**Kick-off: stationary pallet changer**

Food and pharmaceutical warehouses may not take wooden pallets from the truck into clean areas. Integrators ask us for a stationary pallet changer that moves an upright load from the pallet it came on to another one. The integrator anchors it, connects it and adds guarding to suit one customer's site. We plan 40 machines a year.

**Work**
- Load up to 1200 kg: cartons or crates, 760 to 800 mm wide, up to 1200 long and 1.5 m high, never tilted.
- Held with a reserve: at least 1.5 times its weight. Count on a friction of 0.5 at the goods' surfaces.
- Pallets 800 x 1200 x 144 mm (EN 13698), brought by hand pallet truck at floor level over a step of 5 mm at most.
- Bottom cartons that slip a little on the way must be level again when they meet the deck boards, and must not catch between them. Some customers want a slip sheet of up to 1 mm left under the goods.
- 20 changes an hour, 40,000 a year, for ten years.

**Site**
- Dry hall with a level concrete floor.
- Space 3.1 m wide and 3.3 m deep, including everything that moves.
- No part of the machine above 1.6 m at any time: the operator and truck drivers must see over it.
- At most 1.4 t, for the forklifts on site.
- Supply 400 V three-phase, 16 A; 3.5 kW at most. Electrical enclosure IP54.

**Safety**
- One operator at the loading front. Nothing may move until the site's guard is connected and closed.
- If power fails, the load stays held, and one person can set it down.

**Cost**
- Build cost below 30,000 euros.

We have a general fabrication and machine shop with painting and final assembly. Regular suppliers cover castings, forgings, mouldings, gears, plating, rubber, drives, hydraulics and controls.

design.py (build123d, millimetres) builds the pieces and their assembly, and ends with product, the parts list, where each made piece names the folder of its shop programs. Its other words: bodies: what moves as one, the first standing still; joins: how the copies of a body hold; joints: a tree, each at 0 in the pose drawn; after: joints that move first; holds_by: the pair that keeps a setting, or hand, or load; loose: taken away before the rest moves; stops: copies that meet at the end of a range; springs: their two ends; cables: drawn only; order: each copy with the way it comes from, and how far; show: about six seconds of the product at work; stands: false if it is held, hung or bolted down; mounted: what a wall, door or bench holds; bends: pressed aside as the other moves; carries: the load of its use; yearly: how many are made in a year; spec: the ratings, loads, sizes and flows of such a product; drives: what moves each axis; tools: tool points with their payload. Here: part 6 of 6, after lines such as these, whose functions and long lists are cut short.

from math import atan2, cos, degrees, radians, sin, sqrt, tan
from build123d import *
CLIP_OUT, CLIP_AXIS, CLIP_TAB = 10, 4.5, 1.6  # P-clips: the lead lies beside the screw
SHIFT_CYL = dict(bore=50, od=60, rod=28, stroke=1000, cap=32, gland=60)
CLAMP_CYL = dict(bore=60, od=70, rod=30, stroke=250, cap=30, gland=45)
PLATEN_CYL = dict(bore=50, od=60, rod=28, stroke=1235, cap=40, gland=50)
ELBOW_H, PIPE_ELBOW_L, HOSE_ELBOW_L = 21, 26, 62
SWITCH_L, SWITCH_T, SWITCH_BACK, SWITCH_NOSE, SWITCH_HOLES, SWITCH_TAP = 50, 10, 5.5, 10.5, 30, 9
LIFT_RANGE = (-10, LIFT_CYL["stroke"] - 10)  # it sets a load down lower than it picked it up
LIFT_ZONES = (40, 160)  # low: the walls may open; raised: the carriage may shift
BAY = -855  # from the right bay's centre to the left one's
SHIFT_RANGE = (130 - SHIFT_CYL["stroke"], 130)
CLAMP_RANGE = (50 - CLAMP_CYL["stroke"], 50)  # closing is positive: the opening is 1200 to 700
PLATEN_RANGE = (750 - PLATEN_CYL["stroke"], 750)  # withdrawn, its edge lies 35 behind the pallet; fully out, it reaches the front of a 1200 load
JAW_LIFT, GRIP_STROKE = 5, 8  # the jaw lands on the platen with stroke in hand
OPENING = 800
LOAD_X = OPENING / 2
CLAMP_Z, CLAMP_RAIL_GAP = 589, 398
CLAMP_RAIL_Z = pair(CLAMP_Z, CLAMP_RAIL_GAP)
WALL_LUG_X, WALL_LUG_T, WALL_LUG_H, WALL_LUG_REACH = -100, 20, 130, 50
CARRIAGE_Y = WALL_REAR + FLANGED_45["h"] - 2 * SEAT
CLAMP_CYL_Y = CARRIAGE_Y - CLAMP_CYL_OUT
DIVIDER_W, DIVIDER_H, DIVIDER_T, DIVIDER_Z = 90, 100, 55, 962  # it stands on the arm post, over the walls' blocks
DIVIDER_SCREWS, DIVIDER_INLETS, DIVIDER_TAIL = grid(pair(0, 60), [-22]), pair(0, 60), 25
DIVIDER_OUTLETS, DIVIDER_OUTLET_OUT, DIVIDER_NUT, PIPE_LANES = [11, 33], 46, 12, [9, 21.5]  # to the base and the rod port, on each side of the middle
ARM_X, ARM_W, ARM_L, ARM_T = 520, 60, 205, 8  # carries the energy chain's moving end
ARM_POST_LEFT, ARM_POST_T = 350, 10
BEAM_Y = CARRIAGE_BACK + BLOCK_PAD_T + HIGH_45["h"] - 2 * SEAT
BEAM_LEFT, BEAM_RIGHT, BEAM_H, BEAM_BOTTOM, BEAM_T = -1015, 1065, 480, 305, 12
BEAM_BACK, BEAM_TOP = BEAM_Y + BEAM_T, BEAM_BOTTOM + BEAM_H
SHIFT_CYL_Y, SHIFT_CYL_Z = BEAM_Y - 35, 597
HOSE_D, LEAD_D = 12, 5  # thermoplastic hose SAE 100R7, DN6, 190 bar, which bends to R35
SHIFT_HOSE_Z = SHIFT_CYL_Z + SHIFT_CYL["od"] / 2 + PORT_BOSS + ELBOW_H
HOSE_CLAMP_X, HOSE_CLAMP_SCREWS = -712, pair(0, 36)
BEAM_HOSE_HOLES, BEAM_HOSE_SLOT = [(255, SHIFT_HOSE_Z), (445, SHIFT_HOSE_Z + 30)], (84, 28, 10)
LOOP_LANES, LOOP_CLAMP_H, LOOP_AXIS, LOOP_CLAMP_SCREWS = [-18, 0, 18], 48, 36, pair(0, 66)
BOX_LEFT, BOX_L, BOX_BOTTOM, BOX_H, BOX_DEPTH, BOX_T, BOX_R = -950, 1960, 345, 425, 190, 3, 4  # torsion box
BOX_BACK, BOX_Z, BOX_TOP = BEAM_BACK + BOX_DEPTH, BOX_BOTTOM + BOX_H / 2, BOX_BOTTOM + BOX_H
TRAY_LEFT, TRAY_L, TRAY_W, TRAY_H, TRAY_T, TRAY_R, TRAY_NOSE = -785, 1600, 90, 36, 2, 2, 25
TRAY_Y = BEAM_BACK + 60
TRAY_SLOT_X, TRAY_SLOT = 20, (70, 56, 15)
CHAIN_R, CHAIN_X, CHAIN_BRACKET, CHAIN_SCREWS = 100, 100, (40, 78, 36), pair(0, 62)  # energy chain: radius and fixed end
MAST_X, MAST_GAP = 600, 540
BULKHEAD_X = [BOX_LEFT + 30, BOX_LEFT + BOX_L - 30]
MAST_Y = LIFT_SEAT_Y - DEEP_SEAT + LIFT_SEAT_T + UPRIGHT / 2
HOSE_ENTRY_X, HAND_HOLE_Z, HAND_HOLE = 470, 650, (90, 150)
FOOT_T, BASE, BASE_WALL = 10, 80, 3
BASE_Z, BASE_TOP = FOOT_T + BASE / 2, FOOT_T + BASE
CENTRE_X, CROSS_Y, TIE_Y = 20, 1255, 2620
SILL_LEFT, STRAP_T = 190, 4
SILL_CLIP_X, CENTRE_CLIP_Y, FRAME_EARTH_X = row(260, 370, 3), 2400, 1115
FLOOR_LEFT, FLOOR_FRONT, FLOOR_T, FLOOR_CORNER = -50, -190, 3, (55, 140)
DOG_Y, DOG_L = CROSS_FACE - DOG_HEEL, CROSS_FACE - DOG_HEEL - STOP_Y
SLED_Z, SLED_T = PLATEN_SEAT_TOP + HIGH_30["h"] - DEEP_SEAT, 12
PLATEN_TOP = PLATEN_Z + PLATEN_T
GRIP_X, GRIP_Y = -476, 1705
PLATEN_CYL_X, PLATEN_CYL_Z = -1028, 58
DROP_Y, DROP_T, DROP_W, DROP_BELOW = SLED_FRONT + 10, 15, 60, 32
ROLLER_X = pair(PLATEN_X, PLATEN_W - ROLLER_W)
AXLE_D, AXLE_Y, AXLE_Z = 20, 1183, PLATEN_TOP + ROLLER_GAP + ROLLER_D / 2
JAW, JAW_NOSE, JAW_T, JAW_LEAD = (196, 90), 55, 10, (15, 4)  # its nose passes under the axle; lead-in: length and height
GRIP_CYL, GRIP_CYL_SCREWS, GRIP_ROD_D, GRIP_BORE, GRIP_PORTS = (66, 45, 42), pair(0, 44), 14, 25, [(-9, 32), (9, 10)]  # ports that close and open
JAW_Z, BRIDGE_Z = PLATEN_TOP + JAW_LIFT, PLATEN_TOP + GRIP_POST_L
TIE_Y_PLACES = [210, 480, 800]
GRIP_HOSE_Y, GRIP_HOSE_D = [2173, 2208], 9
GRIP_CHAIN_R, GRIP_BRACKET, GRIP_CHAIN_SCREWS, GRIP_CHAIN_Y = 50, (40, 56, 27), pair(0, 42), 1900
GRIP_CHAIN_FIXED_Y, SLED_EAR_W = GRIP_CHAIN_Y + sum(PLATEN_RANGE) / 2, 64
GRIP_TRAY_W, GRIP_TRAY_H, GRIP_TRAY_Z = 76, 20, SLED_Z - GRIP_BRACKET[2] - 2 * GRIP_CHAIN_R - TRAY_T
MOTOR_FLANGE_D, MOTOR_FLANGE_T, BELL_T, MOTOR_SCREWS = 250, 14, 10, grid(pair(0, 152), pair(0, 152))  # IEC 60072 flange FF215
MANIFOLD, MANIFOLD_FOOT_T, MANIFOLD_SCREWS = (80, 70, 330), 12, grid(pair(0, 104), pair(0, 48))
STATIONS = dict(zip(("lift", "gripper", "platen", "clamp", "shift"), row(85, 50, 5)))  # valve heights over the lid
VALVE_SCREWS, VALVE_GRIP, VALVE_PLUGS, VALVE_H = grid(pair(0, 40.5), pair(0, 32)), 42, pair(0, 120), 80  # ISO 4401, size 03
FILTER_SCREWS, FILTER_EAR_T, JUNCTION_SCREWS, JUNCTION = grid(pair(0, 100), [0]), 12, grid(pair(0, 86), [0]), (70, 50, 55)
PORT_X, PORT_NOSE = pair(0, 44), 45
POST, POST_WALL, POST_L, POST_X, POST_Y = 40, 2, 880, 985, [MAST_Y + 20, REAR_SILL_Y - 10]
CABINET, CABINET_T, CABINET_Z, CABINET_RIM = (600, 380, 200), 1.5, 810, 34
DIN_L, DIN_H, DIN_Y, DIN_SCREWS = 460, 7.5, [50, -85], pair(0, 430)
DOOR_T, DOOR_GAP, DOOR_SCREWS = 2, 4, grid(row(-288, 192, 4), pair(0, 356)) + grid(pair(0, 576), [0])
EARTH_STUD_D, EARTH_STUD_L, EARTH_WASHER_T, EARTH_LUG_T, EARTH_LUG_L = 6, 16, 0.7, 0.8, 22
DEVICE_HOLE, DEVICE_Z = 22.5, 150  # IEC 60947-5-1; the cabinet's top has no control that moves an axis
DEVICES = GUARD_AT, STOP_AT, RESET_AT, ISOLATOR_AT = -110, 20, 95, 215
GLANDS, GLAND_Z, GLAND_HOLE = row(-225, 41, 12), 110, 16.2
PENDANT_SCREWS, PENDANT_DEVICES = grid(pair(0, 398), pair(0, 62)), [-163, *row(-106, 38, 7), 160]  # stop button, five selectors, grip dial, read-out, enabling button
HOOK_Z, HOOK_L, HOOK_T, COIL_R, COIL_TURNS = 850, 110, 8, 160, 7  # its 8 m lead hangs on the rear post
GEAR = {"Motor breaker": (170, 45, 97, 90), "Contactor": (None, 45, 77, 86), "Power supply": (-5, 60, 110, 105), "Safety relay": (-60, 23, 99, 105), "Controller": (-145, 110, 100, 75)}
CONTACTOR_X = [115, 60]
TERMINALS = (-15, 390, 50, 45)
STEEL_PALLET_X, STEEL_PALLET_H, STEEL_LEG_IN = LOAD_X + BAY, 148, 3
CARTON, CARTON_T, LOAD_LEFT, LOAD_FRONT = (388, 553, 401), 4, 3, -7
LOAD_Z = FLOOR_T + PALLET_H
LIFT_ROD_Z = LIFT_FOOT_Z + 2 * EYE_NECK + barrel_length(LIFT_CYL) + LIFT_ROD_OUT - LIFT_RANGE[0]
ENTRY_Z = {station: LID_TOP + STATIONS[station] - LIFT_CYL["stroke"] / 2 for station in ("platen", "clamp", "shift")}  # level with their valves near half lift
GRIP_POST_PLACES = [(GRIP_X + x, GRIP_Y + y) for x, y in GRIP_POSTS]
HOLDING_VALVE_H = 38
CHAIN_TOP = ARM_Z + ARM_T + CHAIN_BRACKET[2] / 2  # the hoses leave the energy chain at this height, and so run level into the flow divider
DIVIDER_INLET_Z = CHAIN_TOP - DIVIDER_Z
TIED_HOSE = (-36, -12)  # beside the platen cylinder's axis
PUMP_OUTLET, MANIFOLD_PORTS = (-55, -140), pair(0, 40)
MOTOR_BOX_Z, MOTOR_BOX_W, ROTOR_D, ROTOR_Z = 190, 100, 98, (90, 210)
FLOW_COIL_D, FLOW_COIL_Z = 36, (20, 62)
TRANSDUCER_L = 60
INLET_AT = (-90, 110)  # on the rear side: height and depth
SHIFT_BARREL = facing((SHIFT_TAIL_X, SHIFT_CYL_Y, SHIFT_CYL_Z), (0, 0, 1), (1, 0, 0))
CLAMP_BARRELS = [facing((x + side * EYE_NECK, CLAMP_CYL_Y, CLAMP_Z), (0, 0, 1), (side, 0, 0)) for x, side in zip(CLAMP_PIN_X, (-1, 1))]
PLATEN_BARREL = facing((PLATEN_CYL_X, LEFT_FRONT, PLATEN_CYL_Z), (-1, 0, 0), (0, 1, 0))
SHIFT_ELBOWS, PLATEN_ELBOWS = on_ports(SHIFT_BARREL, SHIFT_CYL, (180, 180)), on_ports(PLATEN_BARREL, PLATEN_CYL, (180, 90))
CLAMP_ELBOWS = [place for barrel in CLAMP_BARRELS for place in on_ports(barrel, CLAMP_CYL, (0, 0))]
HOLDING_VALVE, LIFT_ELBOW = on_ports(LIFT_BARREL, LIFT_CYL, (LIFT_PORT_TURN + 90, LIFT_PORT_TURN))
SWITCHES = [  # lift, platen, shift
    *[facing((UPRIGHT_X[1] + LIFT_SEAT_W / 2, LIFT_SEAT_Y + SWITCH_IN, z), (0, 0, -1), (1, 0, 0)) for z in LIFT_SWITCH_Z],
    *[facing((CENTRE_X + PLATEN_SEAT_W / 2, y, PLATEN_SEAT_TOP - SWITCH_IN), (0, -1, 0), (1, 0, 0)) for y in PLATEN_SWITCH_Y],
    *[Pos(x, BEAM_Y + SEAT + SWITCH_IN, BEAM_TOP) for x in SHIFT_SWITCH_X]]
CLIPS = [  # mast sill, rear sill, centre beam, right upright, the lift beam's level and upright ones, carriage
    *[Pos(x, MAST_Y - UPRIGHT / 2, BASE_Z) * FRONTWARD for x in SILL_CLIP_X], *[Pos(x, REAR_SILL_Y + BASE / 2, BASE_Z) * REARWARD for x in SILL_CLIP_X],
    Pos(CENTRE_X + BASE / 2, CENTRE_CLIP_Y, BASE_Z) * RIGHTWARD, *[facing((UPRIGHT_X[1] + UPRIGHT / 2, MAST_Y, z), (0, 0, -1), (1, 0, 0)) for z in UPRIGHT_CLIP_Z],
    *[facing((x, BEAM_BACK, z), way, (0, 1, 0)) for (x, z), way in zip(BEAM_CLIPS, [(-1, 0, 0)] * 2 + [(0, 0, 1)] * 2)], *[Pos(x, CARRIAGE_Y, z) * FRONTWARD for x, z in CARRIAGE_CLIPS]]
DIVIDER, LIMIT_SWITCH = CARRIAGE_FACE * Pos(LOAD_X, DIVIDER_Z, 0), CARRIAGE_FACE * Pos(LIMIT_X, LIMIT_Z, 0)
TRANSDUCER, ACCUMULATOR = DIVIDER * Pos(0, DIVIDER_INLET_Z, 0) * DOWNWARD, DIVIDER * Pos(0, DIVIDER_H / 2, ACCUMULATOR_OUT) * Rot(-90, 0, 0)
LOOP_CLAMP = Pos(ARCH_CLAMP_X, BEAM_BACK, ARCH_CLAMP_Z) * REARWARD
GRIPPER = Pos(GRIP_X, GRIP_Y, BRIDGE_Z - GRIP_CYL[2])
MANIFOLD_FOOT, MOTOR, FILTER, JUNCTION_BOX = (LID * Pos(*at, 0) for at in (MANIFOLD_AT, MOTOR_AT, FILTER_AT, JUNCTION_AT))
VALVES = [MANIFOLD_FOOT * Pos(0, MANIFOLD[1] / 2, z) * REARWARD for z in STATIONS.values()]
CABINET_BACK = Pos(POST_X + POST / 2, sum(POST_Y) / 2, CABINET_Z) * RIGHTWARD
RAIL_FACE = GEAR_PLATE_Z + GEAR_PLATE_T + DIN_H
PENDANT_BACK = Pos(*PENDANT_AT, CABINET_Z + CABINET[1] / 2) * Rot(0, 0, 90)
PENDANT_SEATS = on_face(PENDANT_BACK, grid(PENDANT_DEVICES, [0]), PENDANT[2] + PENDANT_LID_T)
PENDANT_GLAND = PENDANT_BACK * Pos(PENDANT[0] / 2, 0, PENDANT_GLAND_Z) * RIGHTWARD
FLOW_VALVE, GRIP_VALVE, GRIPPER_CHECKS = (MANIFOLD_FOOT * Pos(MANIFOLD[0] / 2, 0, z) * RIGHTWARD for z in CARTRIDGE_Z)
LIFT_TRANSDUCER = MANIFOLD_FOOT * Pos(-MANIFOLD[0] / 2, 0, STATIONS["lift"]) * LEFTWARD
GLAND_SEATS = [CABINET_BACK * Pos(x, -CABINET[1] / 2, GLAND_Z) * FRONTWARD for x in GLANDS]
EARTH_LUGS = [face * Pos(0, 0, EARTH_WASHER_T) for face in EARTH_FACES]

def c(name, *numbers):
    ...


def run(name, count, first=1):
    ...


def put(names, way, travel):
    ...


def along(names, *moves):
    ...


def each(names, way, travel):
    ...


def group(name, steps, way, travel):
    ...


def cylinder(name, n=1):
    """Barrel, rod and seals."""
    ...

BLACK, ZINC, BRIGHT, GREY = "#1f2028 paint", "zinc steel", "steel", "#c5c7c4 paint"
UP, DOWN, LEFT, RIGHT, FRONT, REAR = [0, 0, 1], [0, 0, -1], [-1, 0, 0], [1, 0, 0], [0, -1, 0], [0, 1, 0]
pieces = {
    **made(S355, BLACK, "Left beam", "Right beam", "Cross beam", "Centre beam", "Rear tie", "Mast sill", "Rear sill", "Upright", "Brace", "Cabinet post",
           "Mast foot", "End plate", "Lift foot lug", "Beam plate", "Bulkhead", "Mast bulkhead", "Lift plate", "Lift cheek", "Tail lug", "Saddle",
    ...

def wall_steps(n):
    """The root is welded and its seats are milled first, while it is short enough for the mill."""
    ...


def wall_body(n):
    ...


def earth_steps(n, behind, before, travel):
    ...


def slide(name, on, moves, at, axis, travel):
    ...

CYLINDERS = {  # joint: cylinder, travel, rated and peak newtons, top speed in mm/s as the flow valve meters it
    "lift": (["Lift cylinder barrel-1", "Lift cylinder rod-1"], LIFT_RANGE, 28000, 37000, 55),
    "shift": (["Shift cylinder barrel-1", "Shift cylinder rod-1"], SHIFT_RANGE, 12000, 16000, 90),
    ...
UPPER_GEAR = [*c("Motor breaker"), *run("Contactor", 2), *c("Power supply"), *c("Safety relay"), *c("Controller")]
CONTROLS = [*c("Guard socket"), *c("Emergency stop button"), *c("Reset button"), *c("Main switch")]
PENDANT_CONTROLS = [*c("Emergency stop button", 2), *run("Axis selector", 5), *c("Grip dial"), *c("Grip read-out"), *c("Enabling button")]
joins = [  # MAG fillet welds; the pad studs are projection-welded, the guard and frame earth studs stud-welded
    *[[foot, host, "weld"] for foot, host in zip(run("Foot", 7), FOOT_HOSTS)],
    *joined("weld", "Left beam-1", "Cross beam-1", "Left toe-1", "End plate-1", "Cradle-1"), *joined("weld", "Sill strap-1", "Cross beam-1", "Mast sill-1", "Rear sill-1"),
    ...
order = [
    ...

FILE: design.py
    *group("beam", [{"put": c("Beam plate")}, put(c("Tail lug") + c("Saddle"), FRONT, 80), put(run("Bulkhead", 2) + run("Mast bulkhead", 2), REAR, 210), *each(run("Lift cheek", 2), REAR, 100),
                    *group("box", [{"put": c("Beam box")}, put(run("Tray nut", 6), DOWN, 20)], REAR, 380), put(run("Lift plate", 2), REAR, 40), put(c("Lift rib", 1, 3), DOWN, 200), put(c("Lift rib", 2, 4), UP, 200),
                    put(c("Hose tray"), UP, 50), put(run("Tray screw, thread lock", 4) + c("Tray edge trim") + c("Chain bracket"), UP, 50),
                    put(run("Chain bracket screw, thread lock", 2), UP, 60), put(run("Beam edge trim", 2), FRONT, 20), put(c("Beam end screw"), LEFT, 20),
                    put(run("Hose grommet", 6) + run("Lead clip", 4, 11) + c("Loop clamp"), REAR, 60), put(run("Clip screw, thread lock", 4, 11) + run("Loop clamp screw", 2), REAR, 70),
                    put(run("Shift rail", 2), FRONT, 60), *[put(run(f"Shift rail {part}", 36), FRONT, 60) for part in ("screw", "cap")], put(c("End switch", 5, 6), UP, 20), put(run("Switch screw", 4, 9), UP, 25)], FRONT, 400),
    put(run("Lift block screw", 16), FRONT, 290), along(c("Cylinder pin", 2), (80, 0, 0), (0, 0, 300), (0, -400, 0)), along(c("Circlip", 2), (-30, 0, 0), (0, 0, 300), (0, -400, 0)),
    along(c("Mast cover"), (0, -25, 0), (0, 0, 420)), put(run("Cover screw, thread lock", 4), FRONT, 150),
    along(cylinder("Shift"), (55, 0, 0), (0, 0, 40), (0, -120, 0)), put(c("Cylinder washer", 2), LEFT, 40), put(c("Cylinder nut", 2), LEFT, 40), put(c("Hose elbow", 4, 5), UP, 20), put(c("Spherical washer", 3), RIGHT, 80),
    put(c("Hose clamp"), FRONT, 60), put(run("Hose clamp screw", 2), FRONT, 70),
    put(c("Long shift block", 1) + c("Shift block", 1), LEFT, 1070), put(c("Long shift block", 2) + c("Shift block", 2), RIGHT, 360),
    # carriage and walls
    *group("carriage", [{"put": c("Carriage plate")}, put(c("Carriage ridge") + c("Carriage angle") + run("Block pad", 2) + run("Long block pad", 2) + c("Rod lug"), REAR, 80),
                        *each(run("Clamp anchor", 2), FRONT, 80), put(c("Arm post"), UP, 20), put(c("Hose arm"), UP, 20),
                        put(c("Buffer lug"), REAR, 80), put(run("Buffer lug screw, thread lock", 2), FRONT, 40), put(c("Buffer", 1), LEFT, 25), put(c("Buffer", 2), RIGHT, 25),
                        put(c("Chain bracket", 2), UP, 60), put(c("Chain bracket screw, thread lock", 3, 4), UP, 80)], FRONT, 250),
    put(run("Shift block screw", 16), FRONT, 40), put(c("Spherical washer", 4), RIGHT, 45), put(c("Cylinder nut", 6), RIGHT, 40),
    put(run("Clamp rail", 2), FRONT, 60), *[put(run(f"Clamp rail {part}", 32), FRONT, 60) for part in ("screw", "cap")],
    put(run("Blanking screw", 4) + c("Lead clip", 15, 16), FRONT, 25), put(c("Clip screw, thread lock", 15, 16), FRONT, 25),
    put(cylinder("Clamp", 1), FRONT, 100), put(cylinder("Clamp", 2), FRONT, 100), put(c("Cylinder pin", 3, 4), UP, 80), put(c("Circlip", 3, 4), DOWN, 20), put(run("Pipe elbow", 4), UP, 20),
    *group("divider", [{"put": c("Flow divider")}, put(c("Grip transducer"), REAR, 20), put(c("Grip accumulator"), UP, 20)], FRONT, 150), put(run("Divider screw", 2), FRONT, 80),
    *wall_steps(1), put(c("Cylinder washer", 3), LEFT, 40), put(c("Cylinder nut", 3), LEFT, 40),
    *wall_steps(2), put(c("Cylinder washer", 4), RIGHT, 40), put(c("Cylinder nut", 4), RIGHT, 40),
    put(c("Open switch"), FRONT, 50), put(run("Open switch screw, thread lock", 4), FRONT, 25),
    # power pack and cabinet
    put(run("Rubber mount", 4), UP, 30),
    *group("power pack", [{"put": c("Oil tank")}, put(c("Valve manifold") + c("Return filter") + c("Filler breather") + c("Valve junction box"), UP, 170),
                          *group("pump", [{"put": c("Gear pump") + c("Gear pump shaft")}, put(c("Pump coupling"), UP, 110), put(c("Pump motor") + c("Pump motor rotor"), UP, 100),
                                          put(run("Coupling screw, thread lock", 2), RIGHT, 120)], UP, 600),
                          put(run("Motor screw", 4) + run("Lid screw", 6) + run("Junction box screw, nylon patch", 2), UP, 400), put(run("Solenoid valve", 5), REAR, 100), put(run("Valve screw", 20), REAR, 70),
                          put(c("Flow valve") + c("Grip valve") + c("Gripper check valve"), RIGHT, 18), put(c("Lift transducer"), LEFT, 18), put(c("Hand pump"), UP, 30), put(c("Pressure gauge"), UP, 30)], UP, 1200),
    put(run("Pack nut", 4), UP, 1200),
    *group("enclosure", [{"put": c("Enclosure")}, *earth_steps(2, LEFT, RIGHT, 220)], RIGHT, 60), *[put(run(name, 4), RIGHT, 220) for name in ("Cabinet washer", "Cabinet screw")], put(run("Cabinet nut", 4), LEFT, 20),
    put(run("Cable gland", len(GLANDS)), DOWN, 30), along(run("Gland nut", len(GLANDS)), (0, 0, 50), (130, 0, 0)),
    put(c("Mains inlet"), REAR, 40), along(c("Inlet nut"), (0, -50, 0), (130, 0, 0)),
    *group("gear", [{"put": c("Gear plate")}, put(run("DIN rail nut", 4), LEFT, 20), *earth_steps(1, LEFT, RIGHT, 30), put(run("DIN rail", 2), RIGHT, 20),
                    put(run("DIN rail screw, thread lock", 4), RIGHT, 20), put(UPPER_GEAR + c("Terminal strip"), RIGHT, 30)], RIGHT, 220),
    put(run("Panel screw, thread lock", 4), RIGHT, 220),
    put(CONTROLS, UP, 60), along(run("Button nut", 4), (0, 0, -55), (90, 0, 0)),
    *group("door", [{"put": c("Cabinet door")}, *earth_steps(3, RIGHT, LEFT, 30), put(c("Door gasket"), LEFT, 20)], RIGHT, 70), put(run("Panel screw, thread lock", len(DOOR_SCREWS), 5), RIGHT, 25),
    *group("pendant", [{"put": c("Pendant box")}, put(c("Cable gland", len(GLANDS) + 1), REAR, 30), along(c("Gland nut", len(GLANDS) + 1), (0, -25, 0), (0, 0, 60)),
                       *group("pendant lid", [{"put": c("Pendant lid")}, put(PENDANT_CONTROLS, UP, 60), put(run("Button nut", len(PENDANT_DEVICES), 5), DOWN, 55)], UP, 60), put(run("Pendant screw", 4), UP, 20)], UP, 100),
    # on site: the floor plate, and the work
    *group("floor plate", [{"put": c("Floor plate")}, put(c("Kerb"), UP, 40)], FRONT, 1450),
    put(c("Metal pallet") + c("Wooden pallet"), FRONT, 1400), put(c("Carton load"), UP, 900),
]


# ================================================================ hoses, pipes and leads
def on(body, *points):
    """Points (x, y, z) or (x, y, z, way) that one body holds."""
    return [(body, list(point[:3]), point[3] if len(point) > 3 else None) for point in points]


def cable(d, finish, *runs):
    """At a point without a way, the cable heads from the point before to the point after."""
    points = [point for part in runs for point in part]
    ways = [Vector(way) if way else Vector(points[k + 1][1]) - Vector(points[k - 1][1]) for k, (_, _, way) in enumerate(points)]
    return {"d": d, "finish": finish, "through": [[body, at, [round(v, 3) for v in way.normalized()]] for (body, at, _), way in zip(points, ways)]}


def at(place, spot, way):
    """A spot and a way on a placed piece, in the product's coordinates."""
    here = (place * Pos(*spot)).position
    return (*[round(v, 1) for v in here], list((place * Pos(*spot) * Pos(*way)).position - here))


def into_elbow(elbow, reach=HOSE_ELBOW_L, height=ELBOW_H):
    return at(elbow, (reach, 0, height), LEFT)


def from_valve(station, side):
    return at(MANIFOLD_FOOT, (PORT_X[side], -MANIFOLD[1] / 2 - PORT_NOSE, STATIONS[station]), FRONT)


def into_box(station, side):
    """From a valve to the lift beam; the hose is level at half lift."""
    return on("frame", from_valve(station, side)) + on("lift beam", *[(HOSE_ENTRY_X + PORT_X[side], y, ENTRY_Z[station], FRONT) for y in (BOX_BACK - BOX_T, TRAY_Y + 57)])


def in_chain(lane):
    """From the energy chain's fixed bracket round its bend to the moving one."""
    y, (length, _, h) = TRAY_Y + lane, CHAIN_BRACKET
    low = BOX_TOP + TRAY_T + h / 2
    return (on("lift beam", (CHAIN_X + length / 2, y, low, RIGHT), (LOOP_X, y, low, RIGHT), (LOOP_X + CHAIN_R, y, low + CHAIN_R, UP), (LOOP_X, y, low + 2 * CHAIN_R, LEFT))
            + on("carriage", (ARM_X + length / 2, y, low + 2 * CHAIN_R, LEFT)))


def to_carriage(x, lane, turn, rise=0):
    """Up through the tray's slot, along the energy chain, and forward to the arm post."""
    (length, _, h), y, r = CHAIN_BRACKET, TRAY_Y + lane, 70
    low = BOX_TOP + TRAY_T + h / 2
    return (on("lift beam", (TRAY_SLOT_X - 21, y, low - r, UP), (TRAY_SLOT_X - 21 + r, y, low, RIGHT)) + in_chain(lane)
            + on("carriage", (ARM_X - length / 2, y, CHAIN_TOP, LEFT), (x, y - turn, CHAIN_TOP + rise, FRONT)))


def in_gripper_chain(lane):
    """From the fixed bracket forward round the bend, which rolls half as far as the platen, and back to the moving one."""
    x, r, (length, _, h) = GRIP_X + lane, GRIP_CHAIN_R, GRIP_BRACKET
    low, bend = GRIP_TRAY_Z + TRAY_T + h / 2, GRIP_CHAIN_Y - length / 2 - GRIP_CHAIN_SPARE + PLATEN_RANGE[0] / 2
    return (on("frame", (x, GRIP_CHAIN_FIXED_Y - length / 2, low, FRONT), (x, bend, low, FRONT), (x, bend - r, low + r, UP), (x, bend, low + 2 * r, REAR))
            + on("platen", (x, GRIP_CHAIN_Y - length / 2, low + 2 * r, REAR)))


def gripper_hose(side, y, port):
    """From its valve over the sill strap, through the centre beam, along the energy chain, and up through the sled's window."""
    (lane, height), (length, _, h) = port, GRIP_BRACKET
    x, low, under, nipple = GRIP_X + lane, GRIP_TRAY_Z + TRAY_T + h / 2, SLED_Z - h / 2, BRIDGE_Z - GRIP_CYL[2] + height
    out, r = GRIP_CHAIN_Y + length / 2, (nipple - under) / 2
    return cable(GRIP_HOSE_D, HOSE,
                 on("frame", from_valve("gripper", side), (390, 1795 - 30 * side, 500, LEFT), (250, 1825 - 25 * side, 330), (200 - 15 * side, 2020 - 45 * side, 130),
                    (CENTRE_X + BASE / 2 + 10, y, BASE_Z, LEFT), (CENTRE_X - BASE / 2 - 10, y, BASE_Z, LEFT), (x + 70, y, BASE_Z, LEFT), (x, y - 70, BASE_Z - 4, FRONT),
                    (x, GRIP_CHAIN_FIXED_Y + length / 2, low, FRONT)),
                 in_gripper_chain(lane), on("platen", (x, out, under, REAR), (x, out + r, under + r, UP), (x, out, nipple, FRONT), at(GRIPPER, (lane, 50, height), FRONT)))


def clamp_pipes(way, base, rod):
    """From the flow divider down between the two walls' blocks to one cylinder. Each pipe is long and bent, so that it springs into its cones and follows the barrel."""
    (near, far), level, over, r = PIPE_LANES, into_elbow(base)[2], 27, 35
    starts = [[at(DIVIDER, (way * outlet, -DIVIDER_H / 2 - DIVIDER_NUT, DIVIDER_OUTLET_OUT), FRONT),
               *[(LOAD_X + way * lane, CARRIAGE_Y - DIVIDER_OUTLET_OUT, z, DOWN) for z in (CLAMP_RAIL_Z[1] + 62, CLAMP_RAIL_Z[1] - 25)]] for outlet, lane in zip(DIVIDER_OUTLETS, PIPE_LANES)]
    return [cable(PIPE_D, ZINC, on("carriage", *starts[0], (LOAD_X + way * near, CLAMP_CYL_Y, level + 45, DOWN), into_elbow(base, PIPE_ELBOW_L))),
            cable(PIPE_D, ZINC, on("carriage", *starts[1], (LOAD_X + way * far, CLAMP_CYL_Y, level + over + r, DOWN),
                                   *[(LOAD_X + way * x, CLAMP_CYL_Y, level + over, (way, 0, 0)) for x in (far + r, 240)], into_elbow(rod, PIPE_ELBOW_L)))]


def lead_coil():
    """The pendant's lead, hung in turns on its hook: from the bottom of the outermost to the top of the innermost."""
    x, middle = POST_X - POST / 2 - 16, HOOK_Z + MULTICORE_D / 2 + 0.5 - COIL_R
    quarters = [(k, radians(90 * k)) for k in range(4 * COIL_TURNS - 2, -1, -1)]
    return [(x - k * (MULTICORE_D + 1) / 4, POST_Y[1] - COIL_R * sin(a), middle + COIL_R * cos(a), (0, cos(a), sin(a))) for k, a in quarters]


def clipped(k, way):
    """Through a P-clip, along its X or against it."""
    return at(CLIPS[k], (0, -CLIP_OUT, CLIP_AXIS), (way, 0, 0))


def through_gland(k):
    """From the terminal strip out of the cabinet."""
    u = GLANDS[k]
    return on("frame", at(CABINET_BACK, (u * 0.85 - 16, DIN_Y[1] - TERMINALS[2] / 2, RAIL_FACE + 28), (0, -1, 0.8)), at(GLAND_SEATS[k], (0, 0, -10), UP), at(GLAND_SEATS[k], (0, 0, 28), UP))


def into_switch(k, end):
    return at(SWITCHES[k], (end * SWITCH_L / 2, -2, SWITCH_T / 2), (-end, 0, 0))


def terminal(name, side, du=0, depth=45):
    """Where a wire leaves a piece of gear on the upper rail: side 1 is its top, -1 its underside."""
    u, _, h, _ = (CONTACTOR_X[int(name[-1]) - 1], *GEAR["Contactor"][1:]) if name.startswith("Contactor") else GEAR[name]
    return (u + du, DIN_Y[0] + side * h / 2, RAIL_FACE + depth), (0, side, 0)


def strip(u):
    return (u, DIN_Y[1] + TERMINALS[2] / 2, RAIL_FACE + 20), (0, 1, 0)


def control(u, du=0):
    """Where a wire leaves a control's contact block, toward the cabinet's back."""
    return (u + du, CABINET[1] / 2 - 38, DEVICE_Z - 9), (0, 0, -1)


def wire(d, finish, start, end, *via):
    """Inside the cabinet, in its coordinates."""
    return cable(d, finish, on("frame", at(CABINET_BACK, *start), *[at(CABINET_BACK, spot, way) for spot, way in via], at(CABINET_BACK, end[0], [-v for v in end[1]])))


def jumper(d, finish, start, end, reach=30):
    """Between two terminals on the same side."""
    (u0, v0, w0), (_, side, _) = start
    u1, v1, w1 = end[0]
    return wire(d, finish, start, end, (((u0 + u1) / 2, side * (max(side * v0, side * v1) + reach), (w0 + w1) / 2), (u1 - u0, 0, w1 - w0)))


HOSE, SHEATH, POWER, SIGNAL, EARTH = "black rubber", "dark grey plastic", "black plastic", "blue plastic", "green plastic"
LANES, LOOP_X, PIPE_D, MULTICORE_D = (LOOP_LANES[2], LOOP_LANES[0]), 690, 10, 9
GRIP_CHAIN_SPARE = 10  # of straight chain before its bend, at both ends of the stroke
# The platen cylinder's hoses arch from the beam's left end to the floor beam
ARCHES = [[(-1060, 1400, 522), (-1115, 1550, 420), (-1142, 1620, 330), (-1142, 1560, 258), (-1117, 1430, 205), (-1096, 1280, 178)],
          [(-1058, 1390, 493), (-1110, 1520, 405), (-1130, 1595, 325), (-1128, 1540, 257), (-1101, 1410, 203), (-1076, 1290, 156)]]
TIED_X, TIED_Z = PLATEN_CYL_X + TIED_HOSE[0], PLATEN_CYL_Z + TIED_HOSE[1]
SHIFT_OVER, GUTTER_Y, GUTTER_Z = BEAM_HOSE_HOLES[1][1], BEAM_BACK + 7, BOX_TOP + 3
THROUGH_SLOT = (-2, -1, 0)
INLET_BACK = (CABINET[0] / 2 - 20, *INLET_AT), LEFT

hydraulics = [
    # pump to manifold, and manifold to return filter, in the tank
    cable(14, BRIGHT, on("frame", at(MOTOR, (PUMP_OUTLET[0], 0, PUMP_OUTLET[1]), LEFT), at(MANIFOLD_FOOT, (MANIFOLD_PORTS[1], 0, -20), UP), at(MANIFOLD_FOOT, (MANIFOLD_PORTS[1], 0, 0), UP))),
    cable(14, BRIGHT, on("frame", at(MANIFOLD_FOOT, (MANIFOLD_PORTS[0], 0, 0), DOWN), at(MANIFOLD_FOOT, (MANIFOLD_PORTS[0], 0, -20), DOWN), at(FILTER, (-24, 0, -110), RIGHT))),
    # lift
    cable(HOSE_D, HOSE, on("frame", from_valve("lift", 0), (448, 1780, 450, FRONT), (470, 1715, 370), into_elbow(HOLDING_VALVE, height=HOLDING_VALVE_H))),
    cable(HOSE_D, HOSE, on("frame", from_valve("lift", 1), (497, 1755, 432), into_elbow(LIFT_ELBOW))),
    # platen
    *[cable(HOSE_D, HOSE, into_box("platen", side),
            on("lift beam", (408, TRAY_Y + lane, ENTRY_Z["platen"], LEFT), (-450, TRAY_Y + lane, ENTRY_Z["platen"], LEFT), *[at(LOOP_CLAMP, (x, lane, LOOP_AXIS), RIGHT) for x in (-15, 15)]),
            on("frame", *arch, *end))
      for side, (lane, arch, end) in enumerate(zip(LANES, ARCHES, ([into_elbow(PLATEN_ELBOWS[1])],
                                                                   [(-1070, 1170, 86), *[(TIED_X, y, TIED_Z, FRONT) for y in TIE_Y_PLACES[::-1]], into_elbow(PLATEN_ELBOWS[0])])))],
    # shift
    cable(HOSE_D, HOSE, into_box("shift", 0),
          on("lift beam", (428, 1350, 582), (330, 1332, 650, (-1, -0.3, 0.3)), (BEAM_HOSE_HOLES[0][0], BEAM_Y + BEAM_T / 2, SHIFT_HOSE_Z, THROUGH_SLOT), into_elbow(SHIFT_ELBOWS[1]))),
    cable(HOSE_D, HOSE, into_box("shift", 1),
          on("lift beam", (520, 1350, 595, (0.3, -0.4, 1)), (505, 1318, 672), (BEAM_HOSE_HOLES[1][0], BEAM_Y + BEAM_T / 2, SHIFT_OVER, THROUGH_SLOT), (330, SHIFT_CYL_Y, SHIFT_OVER, LEFT), (90, SHIFT_CYL_Y, SHIFT_OVER, LEFT),
             (-120, SHIFT_CYL_Y, SHIFT_HOSE_Z, LEFT), (HOSE_CLAMP_X, SHIFT_CYL_Y, SHIFT_HOSE_Z, LEFT), into_elbow(SHIFT_ELBOWS[0]))),
    # clamp: hoses to the flow divider, and pipes from it to the base and rod ports
    *[cable(HOSE_D, HOSE, into_box("clamp", side), on("lift beam", (408, TRAY_Y + lane, ENTRY_Z["clamp"], LEFT), (200, TRAY_Y + lane, ENTRY_Z["clamp"], LEFT)),
            to_carriage(LOAD_X + DIVIDER_INLETS[side], lane, 115 - 45 * side), on("carriage", at(DIVIDER, (DIVIDER_INLETS[side], DIVIDER_INLET_Z, -DIVIDER_TAIL), UP)))
      for side, lane in enumerate(LANES)],
    *clamp_pipes(-1, *CLAMP_ELBOWS[:2]), *clamp_pipes(1, *CLAMP_ELBOWS[2:]),
    # sheet gripper
    *[gripper_hose(side, y, port) for side, (y, port) in enumerate(zip(GRIP_HOSE_Y[::-1], GRIP_PORTS))],
    *[cable(14, POWER, in_chain(lane)) for lane in CHAIN_SCREWS], *[cable(12, POWER, in_gripper_chain(lane)) for lane in GRIP_CHAIN_SCREWS],
]

field_leads = [
    # open switch and grip transducer: each hangs in a loop to the lift beam, and runs in the energy chain between the clamp hoses
    *[cable(LEAD_D, SHEATH, through_gland(k), on("frame", (1110 + 10 * k, 1545, 330, FRONT)),
            on("lift beam", (1105, 1335, 405 + 30 * k), clipped(10 + k, 1), (BULKHEAD_X[1], TRAY_Y - 22, 430 + 30 * k, (-1, 0.3, 0)), (150, TRAY_Y + lane, 450, LEFT)), way_up, on("carriage", *end))
      for k, (lane, way_up, end) in enumerate((
          (3, to_carriage(ARM_POST_LEFT - 8, 3, 115, 24), [(ARM_POST_LEFT - 8, 1175, 940, DOWN), (ARM_POST_LEFT - 8, 1175, 915, DOWN), (LOAD_X, 1168, 855, DOWN), *[(LOAD_X, 1146, z, DOWN) for z in (818, 758)],
                                                           (LOAD_X - 45, CARRIAGE_Y - CLIP_AXIS, 680, LEFT), clipped(14, -1), clipped(15, -1), at(LIMIT_SWITCH, (17, 9, 3.5), LEFT)]),
          (-3, to_carriage(LOAD_X, -3, 85), [at(TRANSDUCER, (0, 0, TRANSDUCER_L), DOWN)])))],
    # shift, right and left bay
    cable(LEAD_D, SHEATH, through_gland(2), on("frame", (1130, 1565, 300, FRONT)), on("lift beam", (1070, 1335, 520), clipped(12, 1), (1020, GUTTER_Y, 760, UP), (990, GUTTER_Y, 792, LEFT), into_switch(5, 1))),
    cable(LEAD_D, SHEATH, through_gland(3), on("frame", (1145, 1565, 270, FRONT)),
          on("lift beam", (1095, 1335, 520), clipped(13, 1), (1044, GUTTER_Y, 745, UP), (1012, GUTTER_Y + 6, GUTTER_Z + 3, LEFT), (-640, GUTTER_Y, GUTTER_Z, LEFT), (-730, GUTTER_Y, BEAM_TOP + 5, LEFT), into_switch(4, 1))),
    # lift, raised and low
    cable(LEAD_D, SHEATH, through_gland(4), on("frame", (1040, 1785, 480), (940, 1675, 510), clipped(8, -1), clipped(9, -1), (926, 1568, 950), into_switch(1, 1))),
    cable(LEAD_D, SHEATH, through_gland(5), on("frame", (1050, 1805, 450), (940, 1675, 460), clipped(7, 1), (926, 1567, 305), into_switch(0, -1))),
    # platen, front and rear end
    cable(LEAD_D, SHEATH, through_gland(6), on("frame", (1120, 1785, 220), (1110, 1565, 125), *[clipped(k, -1) for k in (2, 1, 0)], (SILL_LEFT, 1555, 98, (-1, -0.3, 0)), (80, 1470, 97), into_switch(2, -1))),

    cable(LEAD_D, SHEATH, through_gland(9), on("frame", (1130, 2225, 220), *[clipped(k, 1) for k in (5, 4, 3)], (CENTRE_X + 47, 2315, BASE_Z - CLIP_OUT, REAR), clipped(6, 1),
                                               (CENTRE_X + 47, 2540, 85), into_switch(3, 1))),
    # the pendant
    cable(MULTICORE_D, SHEATH, through_gland(10),
          on("frame", (1040, 2075, 505, LEFT), (930, 2065, 505, (-1, -0.2, 0)), (884, 2095, 525, REAR), *lead_coil(),
             (945, 2215, 930, UP), (965, 2185, 1015), (1040, 2120, 1022), at(PENDANT_GLAND, (0, 0, 28), DOWN), at(PENDANT_GLAND, (0, 0, -10), DOWN))),
    *[cable(3, SIGNAL, on("frame", at(PENDANT_GLAND, (0, 0, -10), DOWN), *[at(PENDANT_BACK, (u, 22 * side, 12 + 3 * k), LEFT) for u in (PENDANT_DEVICES[-1] + 8, x + 14)],
                          at(seat, (0, 9 * side, -38), (0, -side, 0))))
      for k, (x, seat) in enumerate(zip(PENDANT_DEVICES, PENDANT_SEATS[:-1])) for side in (1, -1)],  # out along one wall, and back along the other
    *[cable(3, SIGNAL, on("frame", at(PENDANT_GLAND, (0, 0, -10), DOWN), at(PENDANT_SEATS[-1], (8, 4 * side, -38), LEFT))) for side in (1, -1)],
    # the frame's earth, the motor and the valves
    cable(LEAD_D, EARTH, through_gland(11), on("frame", (FRAME_EARTH_X, 2095, 150, DOWN), at(EARTH_LUGS[3], (EARTH_LUG_L, 0, 2.5), LEFT))),
    cable(MULTICORE_D, SHEATH, through_gland(7), on("frame", (1010, 1995, 490, LEFT), at(MOTOR, (MOTOR_BOX_W / 2, 115, BELL_T + MOTOR_BOX_Z - 20), LEFT))),
    cable(MULTICORE_D, SHEATH, through_gland(8), on("frame", (1000, 2075, 450, (-1, 0.3, -0.3)), (640, 2125, 400, LEFT), at(JUNCTION_BOX, (22, JUNCTION[1] / 2, 25), FRONT))),
    *[cable(LEAD_D, SHEATH, on("frame", at(valve, (x, 0, VALVE_H), UP), at(valve, (x, -22 - 6 * k, VALVE_H + 22 + 6 * k), FRONT),
                               at(JUNCTION_BOX, (-8 + x / 4, JUNCTION[1] / 2, 34 - 6 * k), FRONT)))
      for k, valve in enumerate(VALVES) for x in VALVE_PLUGS],
    cable(LEAD_D, SHEATH, on("frame", at(FLOW_VALVE, (FLOW_COIL_D / 2 - 1, -5, sum(FLOW_COIL_Z) / 2), (1, -0.4, 0)), at(JUNCTION_BOX, (20, -JUNCTION[1] / 2, 38), (0, 1, -0.4)))),
    cable(LEAD_D, SHEATH, on("frame", at(GRIP_VALVE, (0, -FLOW_COIL_D / 2, sum(FLOW_COIL_Z) / 2), FRONT), at(GRIP_VALVE, (0, -70, FLOW_COIL_Z[1] + 14), FRONT),
                           at(JUNCTION_BOX, (JUNCTION[0] / 2 + 30, -25, 100), DOWN), at(JUNCTION_BOX, (JUNCTION[0] / 2, -12, 42), LEFT))),
    cable(LEAD_D, SHEATH, on("frame", at(LIFT_TRANSDUCER, (0, 0, TRANSDUCER_L), UP), (318, 1985, 425, REAR), at(JUNCTION_BOX, (-JUNCTION[0] / 2, 0, 34), RIGHT))),
]

cabinet_wires = [
    # 400 V: inlet, main switch, breaker, both contactors, motor terminals; the 24 V supply behind the main switch; earth
    wire(8, POWER, INLET_BACK, ((ISOLATOR_AT, CABINET[1] / 2 - 45, DEVICE_Z), (0, -1, 0)), ((228, -30, 125), (-0.1, 1, 0.15))),
    wire(8, POWER, control(ISOLATOR_AT), terminal("Motor breaker", 1, 8)),
    jumper(6, POWER, terminal("Motor breaker", -1), terminal("Contactor 1", -1, 8), 25),
    jumper(6, POWER, terminal("Contactor 1", 1), terminal("Contactor 2", 1), 28),
    wire(6, POWER, terminal("Contactor 2", -1, 8), strip(80)),
    jumper(4, POWER, terminal("Motor breaker", 1, -12), terminal("Power supply", 1, 12), 45),
    wire(3, EARTH, ((CABINET[0] / 2 - 20, INLET_AT[0] - 10, INLET_AT[1]), LEFT), strip(120), ((160, -35, 75), (-1, 0.2, -0.5))),
    wire(3, EARTH, terminal("Power supply", -1, 12, 25), strip(7)),
    *[cable(3, EARTH, on("frame", at(CABINET_BACK, *strip(u)), *[at(CABINET_BACK, *spot) for spot in via], at(lug, (EARTH_LUG_L, 0, 2.5), LEFT)))
      for lug, u, via in zip(EARTH_LUGS, (112, 104, 96), ([((135, -40, 36), RIGHT)], [((225, -12, 30), RIGHT)],
                                                          [((20, -20, 150), LEFT), ((-160, -70, 165), (0, -1, 0)), ((20, -125, 180), RIGHT)]))],  # the door's is long enough to set it down
    # 24 V
    jumper(4, SIGNAL, terminal("Power supply", 1, -12), terminal("Safety relay", 1, 3), 22),
    jumper(4, SIGNAL, terminal("Power supply", -1, -12), terminal("Controller", -1, 42), 20),
    jumper(3, SIGNAL, terminal("Safety relay", -1, 5, 56), terminal("Contactor 1", -1, -12, 56), 26),
    jumper(3, SIGNAL, terminal("Controller", -1, 25, 12), terminal("Contactor 2", -1, -12, 12), 36),
    jumper(3, SIGNAL, terminal("Safety relay", 1, -6, 30), terminal("Controller", 1, 44, 30), 20),
    *[wire(8, SIGNAL, terminal("Controller", -1, du, 25), strip(GEAR["Controller"][0] + du)) for du in (-35, 0)],
    *[wire(3, SIGNAL, control(STOP_AT, du), terminal("Safety relay", 1, -7, depth), ((-25, 148 - du, depth + 48), (-1, -0.2, -0.3))) for du, depth in ((-4, 64), (4, 56))],
    wire(4, SIGNAL, control(RESET_AT), terminal("Safety relay", 1, 3, 64), ((0, 135, 105), LEFT)),
    wire(4, SIGNAL, control(GUARD_AT), terminal("Safety relay", 1, -7, 45), ((-85, 135, 90), (1, -0.6, -0.6))),
    wire(4, SIGNAL, terminal("Safety relay", -1, -6, 30), strip(-66)),
]

# Supply rails
#   400 V 3~ 16 A from the inlet, through the main switch: the motor (6.3 A) behind its 8 A breaker and two 9 A contactors in series, and the power supply.
#   24 V 10 A from the power supply, through two fuses on the terminal strip. 6 A: valve coils (two at a time, 1.25 A each), flow valve and grip valve (0.7 A each).
#   2 A: controller, safety relay, contactor coils, sensors, pendant and guard socket (1 A).
#   Earth from the inlet to the terminal strip, and from there to motor, valves, power supply, gear plate, enclosure, door and frame (gland 12).
#   Oil, 11 L/min from the pump. The manifold's relief is set to 120 bar (2.6 kW at the motor), and its reducing valve to 55 for platen and gripper; the grip valve gives the clamps 20 to 100.
# Drivers and inputs
#   Motor: 4 x 1.5 mm2 through gland 8. The safety relay holds the first contactor; the controller closes the second while an axis moves or the grip is topped up.
#   Ten valve coils: 2 A outputs of the controller; flow valve and grip valve: its two PWM outputs. 16 x 0.5 mm2 through gland 9 to the junction box, and a lead to each coil and to the lift transducer.
#   The flow valve meters each axis to its speed, with ramps of 0.25 s (0.4 m/s2 in the shift), and the lift to 10 mm/s in its low zone.
#   Open switch and six position switches: inputs of the controller; grip transducer: its first analogue input. A three-core lead each, through glands 1 to 7 and 10. Lift transducer: its third analogue input.
#   Pendant, 25 x 0.25 mm2 through gland 11: its five hold-to-run selectors are inputs of the controller, and act only while the other hand holds the enabling button.
#   The grip dial is on the second analogue input; the read-out, on the analogue output, shows the dial's pressure while the walls are open and the transducer's while they grip.
#   Safety relay: both channels of the two stop buttons, of the enabling button and of the guard socket, and the reset button. It drops the first contactor and the 24 V of all the controller's valve outputs.
#   The guard socket takes the site's light curtain or gate switch round both bays; nothing moves without it.
# Interlocks
#   The dial sets the grip valve and the thresholds together, and is read only while the lift is low.
#   The lift rises with the walls open, or once the grip transducer has read over 95 % of the dial's pressure for 2 s; lowering is never barred. Under 95 % the controller tops the grip up.
#   The lift transducer weighs the load in the low zone. Over the limit that the integrator has set, 1200 kg or less, the lift stops there and can only be lowered.
#   That limit is for 100 bar, and falls in step with the dial's pressure. A grip that has not been weighed for 2 s of rising in the low zone can't rise out of it or above it.
#   A hanging load needs neither pump nor valve: the accumulator behind the inlet check follows the goods. At 100 bar, 2 mm of creep at each wall cost 6 % of the grip, and 10 mm cost 23 %.
#   The carriage shifts only while the lift is raised, and stops at the switch of each bay. The walls open only while the lift is low, or with the reset button held, to free someone.
#   The platen comes forward only while the carriage is at the right bay; with the carriage at the left bay it goes back only while the walls grip.
#   A slip sheet never comes with the load. With the platen out and the jaw held open by its checks, the sheet is pushed in by hand from the front, under the rollers and into the jaw.
#   The jaw holds it flat while the load is set down, and opens before the platen withdraws, so that the sheet stays under the load; left shut, it takes the sheet along.
#   Brakes: the holding valve on the lift (set to 80 bar), the counterbalance valves of the shift, the checks in the flow divider and the gripper's checks shut when the pressure goes.
#   Without power, the hand pump and the valves' push pins lower the load and open the walls. Opening empties the accumulator; so does the divider's bleed screw, before any pipe is undone.
cables = hydraulics + field_leads + cabinet_wires

product = {
    "name": "Stationary pallet changer",
    "yearly": 40,
    "pieces": pieces,
    "bodies": {
        "frame": c("Left beam"),
        "lift beam": [*c("Beam plate"), *c("Beam box"), *run("Bulkhead", 2), *run("Mast bulkhead", 2), *run("Lift plate", 2), *run("Lift rib", 4), *run("Lift cheek", 2), *c("Tail lug"), *c("Saddle"),
                      *c("Hose tray"), *run("Tray screw, thread lock", 4), *run("Lift block", 4), *run("Lift block screw", 16), *c("Lift cylinder rod"), *c("Lift piston seal"),
                      *c("Cylinder pin", 2), *c("Circlip", 2), *run("Shift rail", 2), *run("Shift rail screw", 36), *run("Shift rail cap", 36), *c("Shift cylinder barrel"),
                      *c("Shift rod seal"), *c("Shift wiper"), *c("Cylinder washer", 2), *c("Cylinder nut", 2), *c("Hose elbow", 4, 5), *c("Hose clamp"), *run("Hose clamp screw", 2),
                      *c("End switch", 5, 6), *run("Switch screw", 4, 9), *run("Tray nut", 6), *c("Tray edge trim"), *run("Beam edge trim", 2), *run("Hose grommet", 6), *c("Beam end screw"),
                      *run("Lead clip", 4, 11), *run("Clip screw, thread lock", 4, 11), *c("Loop clamp"), *run("Loop clamp screw", 2), *c("Chain bracket"),
                      *run("Chain bracket screw, thread lock", 2)],
        "carriage": [*c("Carriage plate"), *c("Carriage ridge"), *c("Carriage angle"), *c("Rod lug"), *c("Buffer lug"), *run("Buffer", 2), *run("Clamp anchor", 2), *c("Arm post"), *c("Hose arm"),
                     *run("Divider screw", 2), *c("Grip transducer"), *c("Grip accumulator"), *c("Lead clip", 15, 16), *c("Clip screw, thread lock", 15, 16), *run("Shift block", 2), *run("Long shift block", 2),
                     *run("Shift block screw", 16), *run("Blanking screw", 4), *run("Clamp rail", 2), *run("Clamp rail screw", 32), *run("Clamp rail cap", 32), *c("Shift cylinder rod"),
                     *c("Shift piston seal"), *c("Spherical washer", 3, 4), *c("Cylinder nut", 6), *run("Block pad", 2), *run("Long block pad", 2), *run("Buffer lug screw, thread lock", 2), *c("Chain bracket", 2),
                     *c("Chain bracket screw, thread lock", 3, 4), *run("Clamp cylinder barrel", 2), *run("Clamp rod seal", 2), *run("Clamp wiper", 2), *c("Cylinder pin", 3, 4),
                     *c("Circlip", 3, 4), *run("Pipe elbow", 4), *c("Flow divider"), *c("Open switch"), *run("Open switch screw, thread lock", 4)],
        "left wall": wall_body(1),
        "right wall": wall_body(2),
        "platen": [*c("Platen"), *c("Platen sled"), *c("Drop lug"), *c("Drop gusset"), *run("Platen block", 4), *run("Platen block washer", 16), *run("Platen block screw", 16), *run("Platen screw, thread lock", 6),
                   *c("Platen cylinder rod"), *c("Platen piston seal"), *run("Spherical washer", 2), *c("Cylinder nut", 5), *run("Gripper post", 2), *run("Gripper spring", 2),
                   *c("Gripper bridge"), *c("Gripper cylinder body"), *run("Gripper post screw", 2), *run("Gripper cylinder screw", 2),
                   *c("Gripper chain bracket", 2), *c("Gripper chain screw, thread lock", 3, 4)],
        "jaw": [*c("Gripper jaw"), *c("Gripper cylinder rod")],
        "left roller": [*c("Roller core", 1), *c("Roller tyre", 1), *c("Roller bearing outer ring", 1, 2)],
        "right roller": [*c("Roller core", 2), *c("Roller tyre", 2), *c("Roller bearing outer ring", 3, 4)],
        "pump shaft": [*c("Pump motor rotor"), *c("Pump coupling"), *run("Coupling screw, thread lock", 2), *c("Gear pump shaft")],
        "pallet stop": [*c("Stop bar"), *run("Stop dog", 2)],
        "old pallet": c("Wooden pallet"),
        "load": c("Carton load"),
    },
    "joins": joins,
    "joints": [
        slide("lift", "frame", "lift beam", (MAST_X, MAST_Y, LIFT_ROD_Z), UP, LIFT_RANGE),
        {**slide("shift", "lift beam", "carriage", (LOAD_X, SHIFT_CYL_Y, SHIFT_CYL_Z), RIGHT, SHIFT_RANGE), "after": {"lift": LIFT_ZONES[1]}},
        slide("left clamp", "carriage", "left wall", (WALL_LUG_X, CLAMP_CYL_Y, CLAMP_Z), RIGHT, CLAMP_RANGE),
        slide("right clamp", "carriage", "right wall", (OPENING - WALL_LUG_X, CLAMP_CYL_Y, CLAMP_Z), LEFT, CLAMP_RANGE),
        slide("platen", "frame", "platen", (PLATEN_CYL_X, DROP_Y, PLATEN_CYL_Z), REAR, PLATEN_RANGE),
        slide("sheet gripper", "platen", "jaw", (GRIP_X, GRIP_Y, JAW_Z), UP, (-JAW_LIFT, 0)),
        # the rollers idle: only a sheet that lifts off the platen turns them
        *[{"name": name, "type": "hinge", "on": "frame", "moves": name, "at": [x, AXLE_Y, AXLE_Z], "axis": RIGHT} for name, x in zip(("left roller", "right roller"), ROLLER_X)],
        {"name": "pump shaft", "type": "hinge", "on": "frame", "moves": "pump shaft", "at": list(MOTOR.position), "axis": UP},  # the motor turns it; it is no axis
        {"name": "pallet stop", "type": "hinge", "on": "frame", "moves": "pallet stop", "at": [LOAD_X, DOG_Y, BASE_Z], "axis": RIGHT, "range": [0, 90], "holds_by": "hand"},
        {**slide("old pallet", "frame", "old pallet", (LOAD_X, 550, FLOOR_T), FRONT, (0, 1400)), "loose": True},
        {**slide("load", "carriage", "load", (LOAD_X, 550, LOAD_Z), UP, (0, 900)), "loose": True},  # it stands on a pallet until the pads' friction carries it
    ],
    "stops": [{"joint": joint, "at": end, "between": ["Gripper jaw-1", "Platen-1"] if (joint, end) == ("sheet gripper", -JAW_LIFT) else by}
              for joint, (by, travel, *_) in CYLINDERS.items() for end in travel]
    + [{"joint": "pallet stop", "at": end, "between": ["Stop dog-1", "Cross beam-1"]} for end in (0, 90)],
    "bends": [[buffer, "Saddle-1"] for buffer in run("Buffer", 2)],
    "springs": [{"copy": f"Gripper spring-{n + 1}", "from": ["platen", [x, y, BRIDGE_Z]], "to": ["jaw", [x, y, JAW_Z + JAW_T]]} for n, (x, y) in enumerate(GRIP_POST_PLACES)],
    # The gripper's cylinder closes the jaw with 2.7 kN; its springs keep a sheet in place if the oil leaks away
    "drives": [{"joint": joint, "by": by, "rated": rated, "peak": peak, "speed": speed, "brake": joint != "platen"} for joint, (by, _, rated, peak, speed) in CYLINDERS.items()],
    "tools": [{"on": f"Pad facing-{n + 1}", "at": [x, 550, CLAMP_Z], "payload_kg": 600} for n, x in enumerate((0, OPENING))],  # 1200 kg between the two pads
    "cables": cables,
    "order": order,
    "show": [
        {"move": {"left clamp": -120, "right clamp": -120, "platen": PLATEN_RANGE[0]}, "seconds": 0.8},
        {"move": {"left clamp": LOAD_LEFT, "right clamp": OPENING - LOAD_LEFT - 2 * CARTON[0], "sheet gripper": -JAW_LIFT}, "seconds": 0.8},
        {"move": {"lift": 200}, "seconds": 1},
        {"move": {"shift": BAY}, "seconds": 1.5},
        {"move": {"lift": PLATEN_TOP - LOAD_Z, "sheet gripper": 0}, "seconds": 0.9},
        {"move": {"platen": PLATEN_RANGE[1]}, "seconds": 1.2},
        {"move": {"lift": STEEL_PALLET_H - LOAD_Z}, "seconds": 0.3},
        {"move": {"left clamp": -150, "right clamp": -150}, "seconds": 0.7},
    ],
    "stands": False,
    "mounted": [*run("Foot", 7), *run("Mast foot", 4), *c("Left toe"), *c("Floor plate"), *c("Metal pallet")],  # anchored, but the metal pallet only stands on the floor
    "carries": [{"on": run("Pad facing", 2), "newtons": 11800}],
    "spec": {
        "grams": 1200000,
        "volts": 400, "watts": 3500, "ip": 54,
        "loads": [{"on": "Wall skin-1", "newtons": CYLINDERS["left clamp"][2], "way": LEFT}, {"on": "Platen-1", "newtons": CYLINDERS["platen"][2], "way": FRONT}],
        # Cylinders and hoses are rated at 160 bar, over the relief's setting
        "flows": [{"of": "oil", "bar": 160, "bore": 5, "in": list(into_elbow(elbows[0], reach - 4)[:3]), "out": list(at(barrel, (0, 0, cyl["cap"] + 5), UP)[:3])}
                  for elbows, reach, barrel, cyl in ((SHIFT_ELBOWS, HOSE_ELBOW_L, SHIFT_BARREL, SHIFT_CYL), (CLAMP_ELBOWS, PIPE_ELBOW_L, CLAMP_BARRELS[0], CLAMP_CYL),
                                                     (PLATEN_ELBOWS, HOSE_ELBOW_L, PLATEN_BARREL, PLATEN_CYL))],
    },
}
